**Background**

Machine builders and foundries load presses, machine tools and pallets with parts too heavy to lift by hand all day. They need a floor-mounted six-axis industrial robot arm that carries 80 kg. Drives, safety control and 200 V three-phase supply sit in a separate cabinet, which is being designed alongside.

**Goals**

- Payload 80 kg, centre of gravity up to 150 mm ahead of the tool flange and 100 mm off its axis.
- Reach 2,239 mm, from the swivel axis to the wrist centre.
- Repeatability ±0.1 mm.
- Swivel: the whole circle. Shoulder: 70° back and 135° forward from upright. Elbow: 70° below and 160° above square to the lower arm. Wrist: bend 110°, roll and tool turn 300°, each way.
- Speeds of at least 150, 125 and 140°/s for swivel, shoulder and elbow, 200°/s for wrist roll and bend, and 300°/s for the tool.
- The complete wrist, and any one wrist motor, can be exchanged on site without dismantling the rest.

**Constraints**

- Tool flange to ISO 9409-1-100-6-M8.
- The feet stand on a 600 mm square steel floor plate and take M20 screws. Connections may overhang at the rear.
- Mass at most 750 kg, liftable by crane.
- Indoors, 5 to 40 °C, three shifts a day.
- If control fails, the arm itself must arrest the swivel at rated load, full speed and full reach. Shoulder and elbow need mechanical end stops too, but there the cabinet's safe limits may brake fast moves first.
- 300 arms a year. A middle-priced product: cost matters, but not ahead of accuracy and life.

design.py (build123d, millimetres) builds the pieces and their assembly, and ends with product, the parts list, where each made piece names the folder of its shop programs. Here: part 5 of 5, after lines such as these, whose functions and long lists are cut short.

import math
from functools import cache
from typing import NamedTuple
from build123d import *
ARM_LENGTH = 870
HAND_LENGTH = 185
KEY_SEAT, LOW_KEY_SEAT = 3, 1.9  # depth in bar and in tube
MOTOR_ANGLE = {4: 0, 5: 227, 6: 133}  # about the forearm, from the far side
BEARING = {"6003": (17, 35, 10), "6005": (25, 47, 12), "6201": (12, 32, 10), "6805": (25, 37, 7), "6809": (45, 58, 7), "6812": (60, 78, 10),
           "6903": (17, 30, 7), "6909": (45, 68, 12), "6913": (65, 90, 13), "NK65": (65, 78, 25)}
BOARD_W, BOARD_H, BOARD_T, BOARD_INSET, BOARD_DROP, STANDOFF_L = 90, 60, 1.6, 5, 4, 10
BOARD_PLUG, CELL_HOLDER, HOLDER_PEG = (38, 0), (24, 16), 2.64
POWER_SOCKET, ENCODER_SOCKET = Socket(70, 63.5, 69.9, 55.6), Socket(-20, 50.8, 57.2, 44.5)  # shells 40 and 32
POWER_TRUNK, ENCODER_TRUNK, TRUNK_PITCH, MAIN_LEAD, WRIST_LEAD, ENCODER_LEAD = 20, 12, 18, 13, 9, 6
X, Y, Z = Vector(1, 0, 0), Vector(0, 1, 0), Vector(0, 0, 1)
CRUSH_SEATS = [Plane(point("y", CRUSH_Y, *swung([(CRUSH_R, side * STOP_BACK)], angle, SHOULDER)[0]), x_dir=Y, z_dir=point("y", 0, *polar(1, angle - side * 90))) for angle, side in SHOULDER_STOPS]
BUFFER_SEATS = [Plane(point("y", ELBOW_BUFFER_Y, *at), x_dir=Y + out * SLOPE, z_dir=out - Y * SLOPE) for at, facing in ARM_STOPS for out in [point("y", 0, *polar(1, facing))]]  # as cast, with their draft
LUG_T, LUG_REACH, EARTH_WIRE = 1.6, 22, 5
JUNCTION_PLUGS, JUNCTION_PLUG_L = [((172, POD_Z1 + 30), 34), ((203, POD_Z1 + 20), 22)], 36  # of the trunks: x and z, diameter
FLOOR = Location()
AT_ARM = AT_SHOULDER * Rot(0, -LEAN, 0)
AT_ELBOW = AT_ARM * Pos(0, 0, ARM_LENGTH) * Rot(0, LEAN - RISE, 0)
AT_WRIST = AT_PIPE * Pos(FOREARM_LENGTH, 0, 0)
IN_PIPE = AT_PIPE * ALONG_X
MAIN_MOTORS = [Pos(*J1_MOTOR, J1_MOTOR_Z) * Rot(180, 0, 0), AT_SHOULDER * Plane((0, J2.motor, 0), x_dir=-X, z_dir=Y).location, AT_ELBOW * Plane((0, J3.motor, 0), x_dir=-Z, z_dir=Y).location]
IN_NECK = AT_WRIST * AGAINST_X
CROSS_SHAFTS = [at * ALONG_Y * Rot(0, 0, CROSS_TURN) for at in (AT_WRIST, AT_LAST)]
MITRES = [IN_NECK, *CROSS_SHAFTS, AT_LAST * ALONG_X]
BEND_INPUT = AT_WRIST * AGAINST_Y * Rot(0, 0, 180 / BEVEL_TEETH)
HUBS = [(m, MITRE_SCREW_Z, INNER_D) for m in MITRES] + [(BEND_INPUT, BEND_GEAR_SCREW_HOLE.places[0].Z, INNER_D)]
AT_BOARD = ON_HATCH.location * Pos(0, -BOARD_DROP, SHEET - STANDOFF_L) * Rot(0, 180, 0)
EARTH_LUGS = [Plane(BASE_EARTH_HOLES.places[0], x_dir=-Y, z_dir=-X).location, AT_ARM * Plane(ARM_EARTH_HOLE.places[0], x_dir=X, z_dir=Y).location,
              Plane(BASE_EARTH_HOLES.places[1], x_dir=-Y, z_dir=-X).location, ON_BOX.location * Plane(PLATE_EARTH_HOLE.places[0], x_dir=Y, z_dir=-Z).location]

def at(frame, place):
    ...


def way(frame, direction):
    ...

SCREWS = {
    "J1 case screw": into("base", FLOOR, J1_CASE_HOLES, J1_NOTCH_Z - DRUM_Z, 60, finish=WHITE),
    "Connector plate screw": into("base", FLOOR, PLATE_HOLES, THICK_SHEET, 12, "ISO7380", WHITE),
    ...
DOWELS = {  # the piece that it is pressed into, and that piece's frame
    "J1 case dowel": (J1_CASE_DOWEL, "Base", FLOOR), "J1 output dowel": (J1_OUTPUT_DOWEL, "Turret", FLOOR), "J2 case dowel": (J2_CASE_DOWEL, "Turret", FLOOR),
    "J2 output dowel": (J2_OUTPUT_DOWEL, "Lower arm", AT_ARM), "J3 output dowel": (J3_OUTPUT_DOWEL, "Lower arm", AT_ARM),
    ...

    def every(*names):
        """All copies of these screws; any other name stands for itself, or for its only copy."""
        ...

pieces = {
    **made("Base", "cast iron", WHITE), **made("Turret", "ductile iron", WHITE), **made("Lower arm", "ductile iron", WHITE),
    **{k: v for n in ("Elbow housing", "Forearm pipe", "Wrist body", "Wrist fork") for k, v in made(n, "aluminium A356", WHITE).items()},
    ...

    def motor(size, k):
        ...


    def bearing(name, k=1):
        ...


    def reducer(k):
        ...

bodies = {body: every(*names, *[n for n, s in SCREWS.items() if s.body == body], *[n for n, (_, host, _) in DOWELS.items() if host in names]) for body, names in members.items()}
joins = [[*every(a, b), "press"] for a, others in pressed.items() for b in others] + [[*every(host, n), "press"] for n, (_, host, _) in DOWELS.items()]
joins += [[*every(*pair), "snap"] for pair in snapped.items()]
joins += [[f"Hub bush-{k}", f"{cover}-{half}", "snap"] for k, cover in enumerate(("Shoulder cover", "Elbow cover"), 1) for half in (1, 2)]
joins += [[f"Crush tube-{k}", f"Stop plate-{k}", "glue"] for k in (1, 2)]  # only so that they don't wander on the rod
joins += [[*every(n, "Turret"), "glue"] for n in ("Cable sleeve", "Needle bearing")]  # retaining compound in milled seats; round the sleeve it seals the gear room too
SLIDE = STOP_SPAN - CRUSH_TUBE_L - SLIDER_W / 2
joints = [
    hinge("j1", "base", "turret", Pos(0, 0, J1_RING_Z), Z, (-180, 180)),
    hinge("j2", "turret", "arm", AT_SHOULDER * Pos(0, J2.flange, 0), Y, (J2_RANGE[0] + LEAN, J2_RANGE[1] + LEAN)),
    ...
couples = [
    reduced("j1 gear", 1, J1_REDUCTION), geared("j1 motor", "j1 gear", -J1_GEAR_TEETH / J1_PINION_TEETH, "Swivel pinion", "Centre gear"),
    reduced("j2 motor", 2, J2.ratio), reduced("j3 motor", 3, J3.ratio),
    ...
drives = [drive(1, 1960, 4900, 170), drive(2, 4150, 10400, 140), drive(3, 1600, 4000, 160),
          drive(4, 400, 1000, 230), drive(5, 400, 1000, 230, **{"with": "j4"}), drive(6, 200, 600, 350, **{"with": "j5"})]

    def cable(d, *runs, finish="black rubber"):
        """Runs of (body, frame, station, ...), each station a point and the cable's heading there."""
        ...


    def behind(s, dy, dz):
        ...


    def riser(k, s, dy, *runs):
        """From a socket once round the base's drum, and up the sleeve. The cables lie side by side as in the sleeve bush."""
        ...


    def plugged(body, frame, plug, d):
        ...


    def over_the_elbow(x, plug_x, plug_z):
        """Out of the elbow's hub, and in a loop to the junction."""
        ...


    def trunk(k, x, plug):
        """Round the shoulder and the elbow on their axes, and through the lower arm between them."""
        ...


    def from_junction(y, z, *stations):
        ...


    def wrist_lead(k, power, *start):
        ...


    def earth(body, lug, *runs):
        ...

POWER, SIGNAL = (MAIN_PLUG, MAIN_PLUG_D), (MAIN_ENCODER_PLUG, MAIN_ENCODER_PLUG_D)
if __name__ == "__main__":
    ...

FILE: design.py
    cables = [
        riser(0, POWER_SOCKET, -8, ("turret", FLOOR, ((29, -47, 371), (1, -0.95, 0)), ((75, -89, 371), (1, -0.95, 0)), ((105, -117, 412), Z)), plugged("turret", MAIN_MOTORS[0], *POWER)),
        riser(1, ENCODER_SOCKET, 15, ("turret", FLOOR, ((38, -34, 362), (1, -0.8, 0)), ((62, -62, 362), (1, -1, 0)), ((83, -83, 392), Z)), plugged("turret", MAIN_MOTORS[0], *SIGNAL)),
        riser(2, POWER_SOCKET, -8, ("turret", FLOOR, ((-15, -8, 410), (0.1, 0, 1)), ((60, -14, 490), (1, -0.3, 0.3)), ((145, -90, 486), (0.6, -1, -0.2))), plugged("turret", MAIN_MOTORS[1], *POWER)),
        riser(3, ENCODER_SOCKET, 15, ("turret", FLOOR, ((28, -6, 410), (0.3, -0.1, 1)), ((76, -36, 464), (1, -0.7, 0.1)), ((185, -110, 440), (1, -1, -0.1))), plugged("turret", MAIN_MOTORS[1], *SIGNAL)),
        riser(4, POWER_SOCKET, -8, *trunk(4, 0, JUNCTION_PLUGS[0])), riser(5, ENCODER_SOCKET, 15, *trunk(5, -TRUNK_PITCH, JUNCTION_PLUGS[1])),
        cable(MAIN_LEAD, from_junction(165, 238, ((110, 165, 196), -Z), ((110, 165, 172), -Z), ((110, 123, 130), -Y), ((108, 50, 122), -Y), ((108, 8, 80), -Z), ((108, -45, -60), -Z), ((60, -56, -122), (-1, -0.25, -0.25))),
              plugged("elbow", MAIN_MOTORS[2], *POWER)),
        cable(ENCODER_LEAD, from_junction(165, 226, ((126, 165, 200), -Z), ((126, 165, 166), -Z), ((126, 129, 130), -Y), ((121, 50, 122), -Y), ((121, 8, 80), -Z), ((124, -60, -64), -Z), ((80, -80, -106), (-1, -0.3, 0))),
              plugged("elbow", MAIN_MOTORS[2], *SIGNAL)),
        wrist_lead(4, True, 150, 226), wrist_lead(4, False, 150, 238),
        wrist_lead(5, True, 165, 252, ((95, 165, 195), -Z), ((95, 165, 172), -Z), ((92, 128, 135), -Y), ((86, 48, 132), -Y)),
        wrist_lead(5, False, 165, 264, ((80, 165, 192), -Z), ((80, 165, 172), -Z), ((76, 134, 141), -Y), ((68, 52, 143), -Y)),
        wrist_lead(6, True, 150, 254, ((112, 112, 258), -Y), ((104, 62, 257), -Y)), wrist_lead(6, False, 150, 266, ((98, 100, 270), -Y), ((90, 66, 270), -Y)),
        cable(4, ("base", AT_BOARD, ((*BOARD_PLUG, BOARD_T + 7), Z)),  # with a loop, so that the side cover can be laid down for a change of cell
              ("base", FLOOR, ((-50, -165, 92), (-0.3, 1, 0.2)), ((-40, -110, 100), Y), ((-75, -85, 100), -X), ((-115, -95, 100), (-1, 0.2, 0)), ((-250, -44, 100), -X), (behind(ENCODER_SOCKET, -16, 0), -X))),
        earth("base", EARTH_LUGS[0], ("base", FLOOR, ((-335, 100, 124), (-1, -0.5, 0)), (behind(POWER_SOCKET, 14, 22), -X))),
        earth("base", EARTH_LUGS[2], ("base", FLOOR, ((-322, 112, 78), (-1, 0, -0.3)), ((-360, 140, 66), (-0.6, 1, -0.2)), ((-398, 152, 64), (-1, -0.2, 0.1))),  # with a loop, so that the plate can be drawn off
              ("base", EARTH_LUGS[3], ((LUG_REACH, 0, EARTH_WIRE / 2 + 1), -X))),
        earth("arm", EARTH_LUGS[1], ("arm", AT_ARM, ((-10, 260, ARM_LENGTH), X), ((15, 286, ARM_LENGTH), Y)), *over_the_elbow(15, JUNCTION_PLUGS[0][0][0], JUNCTION_PLUGS[0][0][1] - 14)),
    ]

    def put(frame, side, travel, *names):
        return {"put": every(*names), "from": way(frame, side), "travel": travel}

    def tighten(*names):
        return [put(SCREWS[n].frame, SCREWS[n].holes.way, SCREWS[n].length + 5, n) for n in names]

    def round_the_pipe(name):
        """Screws between the pipe's flanges come in from the side."""
        s = SCREWS[name]
        middle = sum(s.holes.places, Vector()) / len(s.holes.places)
        return [{"put": [copy], "path": [way(s.frame, s.holes.way * (s.length + 5)), way(s.frame, (p - middle) * 3)]} for copy, p in zip(every(name), s.holes.places)]

    def first(*names):
        return {"put": every(*names)}

    def fit(frame, side, travel, name, *steps):
        """Builds a group aside, and brings it in."""
        return [{"group": name, "steps": list(steps)}, {"put": ["@" + name], "from": way(frame, side), "travel": travel}]

    def main_drive(k, gear, screw_name):
        frame = MAIN_MOTORS[k - 1]
        return [*fit(frame, -Z, 220, f"j{k} motor", first(*motor("Main", k), f"Main rotor-{k}"), put(frame, Z, 90, gear), *tighten(screw_name)), *tighten(f"J{k} motor screw")]

    def dowels(*names):
        return [put(DOWELS[n + " dowel"][2], DOWELS[n + " dowel"][0].way, 15, n + " dowel") for n in names]

    def sealed(k):
        return [*dowels(f"J{k} case"), *fit(FLOOR, Y, 80, f"j{k} reducer", first(*reducer(k)[:2]), put(FLOOR, -Y, 30, f"J{k} case O-ring"))]

    def cross_shaft(k):
        frame = CROSS_SHAFTS[k - 1]
        return fit(frame, Z, 70, f"cross shaft {k}", first(f"Cross shaft-{k}"), put(frame, -Z, 35, *bearing("6903", 2 * k - 1)), put(frame, Z, 35, *bearing("6903", 2 * k)),
                   put(frame, -Z, 25, f"Spacer ring-{2 * k - 1}"), put(frame, Z, 25, f"Spacer ring-{2 * k}"), put(frame, -Z, 25, f"Shim-{k + 1}"), put(frame, X, 10, f"Key-{2 * k}", f"Key-{2 * k + 1}"))

    def hub_screw(k):
        """Goes in loose on the bench, and is tightened once its gear is on the shaft."""
        return put(HUBS[k - 1][0], -X, 15, f"Hub screw-{k}")

    def mitre(k, frame, side, travel):
        return fit(frame, side, travel, f"mitre gear {k}", first(f"Mitre gear-{k}"), hub_screw(k))

    def covered(name, bush):
        return [put(FLOOR, Y, 15, f"{name}-1", f"{name}-2"), *tighten(f"{name} screw"), put(FLOOR, Y, 15, bush)]

    def inner_shaft(k, name, size, outer, outer_steps, *steady):
        """Takes its bearings, and the next drive out is slid over it, with a fitting cone for the seal. It then stands on its splined end under the press, which sets its wheel."""
        return [first(name), *steady, put(IN_PIPE, -Z, 40, f"Snap ring {BEARING[size][0]}"), put(IN_PIPE, -Z, 40, *bearing(size)), put(IN_PIPE, X, 10, f"Low key-{k - 3}"),
                *fit(IN_PIPE, Z, 760, outer, *outer_steps), put(IN_PIPE, -Z, 80, f"Circlip {BEARING[size][1]}")]

    wrist = [
        first("Wrist body"), put(AT_WRIST, X, 200, "Wrist fork"), *dowels("J4 output", "J5 output", "J5 case", "J6 case"), put(AT_WRIST, Y, 50, "Trunnion"), *tighten("Trunnion screw"),
        put(AT_WRIST, Y, 25, "Ear seal"), put(AT_WRIST, Y, 15, *bearing("6812")),
        *cross_shaft(1), *mitre(2, AT_WRIST, -Y, 130), *mitre(3, AT_WRIST, X, 65), *cross_shaft(2),
        put(AT_WRIST, Y, 25, "Float shim-1", "Float shim-2"), put(AT_WRIST, Y, 25, "Bearing retainer-1", "Bearing retainer-2"), *tighten("Trunnion retainer screw", "Fork retainer screw"),
        put(AT_WRIST, Y, 25, "Idler pin"), put(AT_WRIST, Y, 25, "Spur gear-1", "Spur gear-2"), put(AT_WRIST, Y, 10, "Circlip 17-1", "Circlip 17-2"),
        *fit(AT_WRIST, Y, 20, "idler", first("Idler"), put(AT_WRIST, Y, 15, *bearing("6201")), put(AT_WRIST, Y, 10, "Circlip 32")), put(AT_WRIST, Y, 10, "Idler washer"), *tighten("Idler screw"),
        put(AT_WRIST, Y, 25, "Gear cover"), *tighten("Gear cover screw", "Gear cover plug", "Gear cover outlet plug"),
        *fit(AT_WRIST, X, 30, "twist reducer", first(*reducer(6)), put(AT_WRIST, -X, 25, "Shim-4"),
             {"put": ["Key-7"], "path": [way(MITRES[3], X * (KEY_SEAT + 1)), way(MITRES[3], -Z * 25)]}, *mitre(4, AT_WRIST, -X, 25)), *tighten("J6 case screw"),
        put(AT_WRIST, X, 45, "Nose"), *tighten("Nose screw"), *fit(AT_WRIST, X, 10, "tool flange", first("Tool flange"), *dowels("Tool flange")), *tighten("Tool flange screw"),
        *fit(AT_WRIST, -Y, 70, "bend reducer", first(*reducer(5)), put(AT_WRIST, Y, 30, "Shim-5"), put(BEND_INPUT, X, 10, "Key-6"), put(AT_WRIST, Y, 30, "Bend gear"), hub_screw(5)),
        *tighten("J5 output screw", "J5 case screw"),
        put(AT_WRIST, -Y, 25, "Round cover"), *tighten("Round cover screw", "Wrist plug", "Wrist lower plug", "Fork plug", "Fork lower plug"),
        *fit(IN_NECK, Z, 170, "couplings", first("Bend pinion"), put(IN_NECK, Z, 40, *bearing("6909")),
             *fit(IN_NECK, -Z, 190, "twist coupling", first("Twist coupling"), put(IN_NECK, -Z, 35, *bearing("6003", 2)), put(IN_NECK, -Z, 25, "Shim-1"), put(IN_NECK, X, 10, "Key-1"), *mitre(1, IN_NECK, -Z, 25)),
             put(IN_NECK, Z, 120, *bearing("6805")), put(IN_NECK, Z, 120, "Circlip 25"), put(IN_NECK, X, 10, "Low key-4"),
             *fit(IN_NECK, Z, 145, "bend coupling", first("Bend coupling"), put(IN_NECK, -Z, 50, "Twist seal-2")),
             put(IN_NECK, Z, 145, "Neck spacer-1"), put(IN_NECK, Z, 95, *bearing("6909", 2))),
        put(IN_NECK, Z, 80, "Neck shim"), *fit(IN_NECK, Z, 80, "rear spacer", first("Neck spacer-2"), put(IN_NECK, -Z, 15, "Neck seal"), put(IN_NECK, Z, 20, "Neck O-ring")),
        *fit(IN_NECK, Z, 35, "roll reducer", first(*reducer(4)), put(IN_PIPE, Z, 10, "J4 O-ring"), *tighten("J4 output plug")), *tighten("J4 output screw"),
    ]
    # The three drives are nested on the bench, and go into the pipe as one cartridge
    roll_drive = [first("Roll wheel"), put(IN_PIPE, -Z, 95, "Bend seal"), put(IN_PIPE, Z, 80, "Root retainer"), put(IN_PIPE, Z, 75, *bearing("6913")), put(IN_PIPE, Z, 60, "Circlip 65"),
                  *fit(IN_PIPE, Z, 45, "roll shaft", first("Roll shaft"), put(IN_PIPE, X, 10, "Low key-1"))]
    bend_drive = [*inner_shaft(5, "Bend shaft", "6005", "roll drive", roll_drive),
                  *fit(IN_PIPE, -Z, 75, "bend wheel", first("Bend wheel"), put(IN_PIPE, -Z, 60, "Twist seal-1"), put(IN_PIPE, Z, 70, *bearing("6809")))]
    cartridge = [*inner_shaft(6, "Twist shaft", "6003", "bend drive", bend_drive, put(IN_PIPE, -Z, 70, "Snap ring 17-2"), put(IN_PIPE, -Z, 70, *bearing("6903", 5))), put(IN_PIPE, -Z, 50, "Twist wheel")]
    # The wrist goes on last, with the roll reducer, and comes off as a unit by the twelve screws round the collar
    forearm = [
        first("Forearm pipe"), put(IN_PIPE, -Z, 30, "Root seal"), put(IN_PIPE, Z, 45, "Collar seal"), *dowels("J4 case"), *tighten("Collar plug"),
        *fit(IN_PIPE, -Z, 640, "shaft cartridge", *cartridge), *tighten("Root retainer screw"),
        *fit(IN_PIPE, Z, 180, "wrist", *wrist), *round_the_pipe("J4 case screw"),
    ]
    # The harness is laid before the covers and its bushes go on, and the gear rooms are greased last; the order lists solid pieces only
    # The base is built up on an open trestle, through which the turret is bolted from below
    order = [
        first("Base"), *fit(FLOOR, Z, 85, "swivel stop", first("Stop rod"), put(FLOOR, Y, 165, "Stop slider"),
                            *[step for k, side, name in ((1, -Y, "Near"), (2, Y, "Far")) for step in (put(FLOOR, side, 80, f"Crush tube-{k}"), put(FLOOR, side, 10, f"Stop plate-{k}"), *tighten(f"{name} stop rod screw"))]),
        *tighten("Near stop plate screw", "Far stop plate screw"),
        *dowels("J1 case"), put(FLOOR, Z, 40, *reducer(1)), *tighten("J1 case screw", "J1 case plug"), put(FLOOR, Z, 15, "Centre gear"), *tighten("Centre gear screw"), put(FLOOR, Z, 60, "J1 O-ring"),
        *fit(FLOOR, Z, 170, "turret", first("Turret"), put(FLOOR, -Z, 120, "Cable sleeve", "Stop pin"), *dowels("J1 output"), put(FLOOR, Z, 90, "Needle bearing"), put(FLOOR, Z, 25, "Pinion seal"),
             put(FLOOR, -Y, 25, "Input seal-1"), *[put(FLOOR, seat.z_dir, 15, f"Crush block-{k}") for k, seat in enumerate(CRUSH_SEATS, 1)], *tighten("J2 front buffer screw", "J2 rear buffer screw")),
        *tighten("Turret screw"), put(FLOOR, -Z, 20, "Sleeve seal"), *tighten("J1 plug", "J2 plug"), *main_drive(1, "Swivel pinion", "J1 pinion screw"),
        *sealed(2), *tighten("J2 case screw"), *main_drive(2, "J2 reducer input", "J2 input screw"), put(FLOOR, Y, 10, "J2 O-ring"),
        *fit(FLOOR, Y, 110, "lower arm", first("Lower arm"), *dowels("J2 output", "J3 output"), *[put(AT_ARM, seat.z_dir, 15, f"Buffer-{k}") for k, seat in enumerate(BUFFER_SEATS, 1)],
             *tighten("J3 front buffer screw", "J3 rear buffer screw")),
        *tighten("J2 output screw"),
        *fit(FLOOR, -Y, 60, "elbow", first("Elbow housing"), put(FLOOR, -Y, 25, "Input seal-2"), *dowels("Pipe"), *sealed(3), *tighten("J3 case screw", "J3 plug", "Gear room plug", "Gear room top plug"),
             put(FLOOR, Y, 10, "J3 O-ring")),
        *tighten("J3 output screw", "Shoulder plug", "Elbow plug"), put(FLOOR, Y, 80, "Earth lug-2"), *tighten("Arm earth screw"), *main_drive(3, "J3 reducer input", "J3 input screw"),
        *fit(AT_ELBOW, X, 110, "forearm", *forearm), *round_the_pipe("Pipe screw"),
        *[step for k in MOTOR_ANGLE for step in fit(AT_ELBOW, -X, 90, f"j{k} motor", first(*motor("Wrist", k - 3), f"Wrist rotor-{k - 3}"), put(AT_ELBOW, X, 60, f"J{k} pinion"), *tighten(f"J{k} pinion screw"))],
        *tighten("Wrist motor screw"), put(AT_ELBOW, Y, 90, "Junction"), *tighten("Junction screw"),
        *covered("Elbow cover", "Hub bush-2"), *covered("Shoulder cover", "Hub bush-1"), put(FLOOR, Z, 35, "Sleeve bush"),
        *fit(FLOOR, Y, 70, "arm hatch", first("Arm hatch"), put(FLOOR, -Y, 10, "Trunk clamp"), *tighten("Clamp screw")),
        *fit(FLOOR, Z, 10, "guide", first("Harness guide"), put(FLOOR, Y, 15, "Guide grommet")), put(AT_ELBOW, X, 15, "Elbow panel"),
        *tighten("Arm hatch screw", "Guide screw", "Panel screw"),
        put(FLOOR, -X, 140, "Earth lug-1", "Earth lug-3"), *tighten("Base earth screw"),
        *fit(FLOOR, -X, 50, "connector plate", first("Connector plate"), put(FLOOR, -X, 50, "Power socket", "Encoder socket"), *tighten("Socket screw"),
             put(FLOOR, X, 10, "Earth lug-4"), *tighten("Plate earth screw")),
        *fit(FLOOR, -Y, 40, "side cover", first("Side cover"), put(FLOOR, -Y, 14, *[f"Standoff-{k}" for k in (1, 2, 3, 4)]), put(FLOOR, Y, 30, "Backup board"), *tighten("Board screw")),
        *tighten("Connector plate screw", "Side cover screw"),
    ]

    product = {
        "name": "Six-axis industrial robot arm, 80 kg",
        "yearly": 300,
        "pieces": pieces, "bodies": bodies, "joins": joins, "joints": joints, "couples": couples, "drives": drives, "cables": cables, "order": order,
        "stops": [{"joint": "j1 stop", "at": s * SLIDE, "between": ["Stop slider-1", f"Crush tube-{k}"]} for k, s in ((1, -1), (2, 1))],
        "tools": [{"on": "Tool flange-1", "at": at(AT_WRIST, X * HAND_LENGTH), "payload_kg": 80}],
        "stands": False, "mounted": ["Base-1"],
        "show": [
            {"move": {"j1": -60, "j2": 75, "j3": -10, "j4": 0, "j5": 40, "j6": 0}, "seconds": 1.6},
            {"move": {"j1": -60, "j2": 40, "j3": 5, "j5": 85, "j6": 90}, "seconds": 1},
            {"move": {"j1": 70, "j2": 45, "j3": 15, "j4": 90, "j5": -45, "j6": -120}, "seconds": 1.5},
            {"move": {"j1": 70, "j2": 85, "j3": 10, "j4": 0, "j5": 50, "j6": 180}, "seconds": 1.1},
            {"move": {"j1": 0, "j2": 0, "j3": 0, "j4": 0, "j5": 0, "j6": 0}, "seconds": 1.5},
        ],
        "spec": {"grams": 645000, "mates": [["Tool flange-1", "PCD 100"]]},
    }
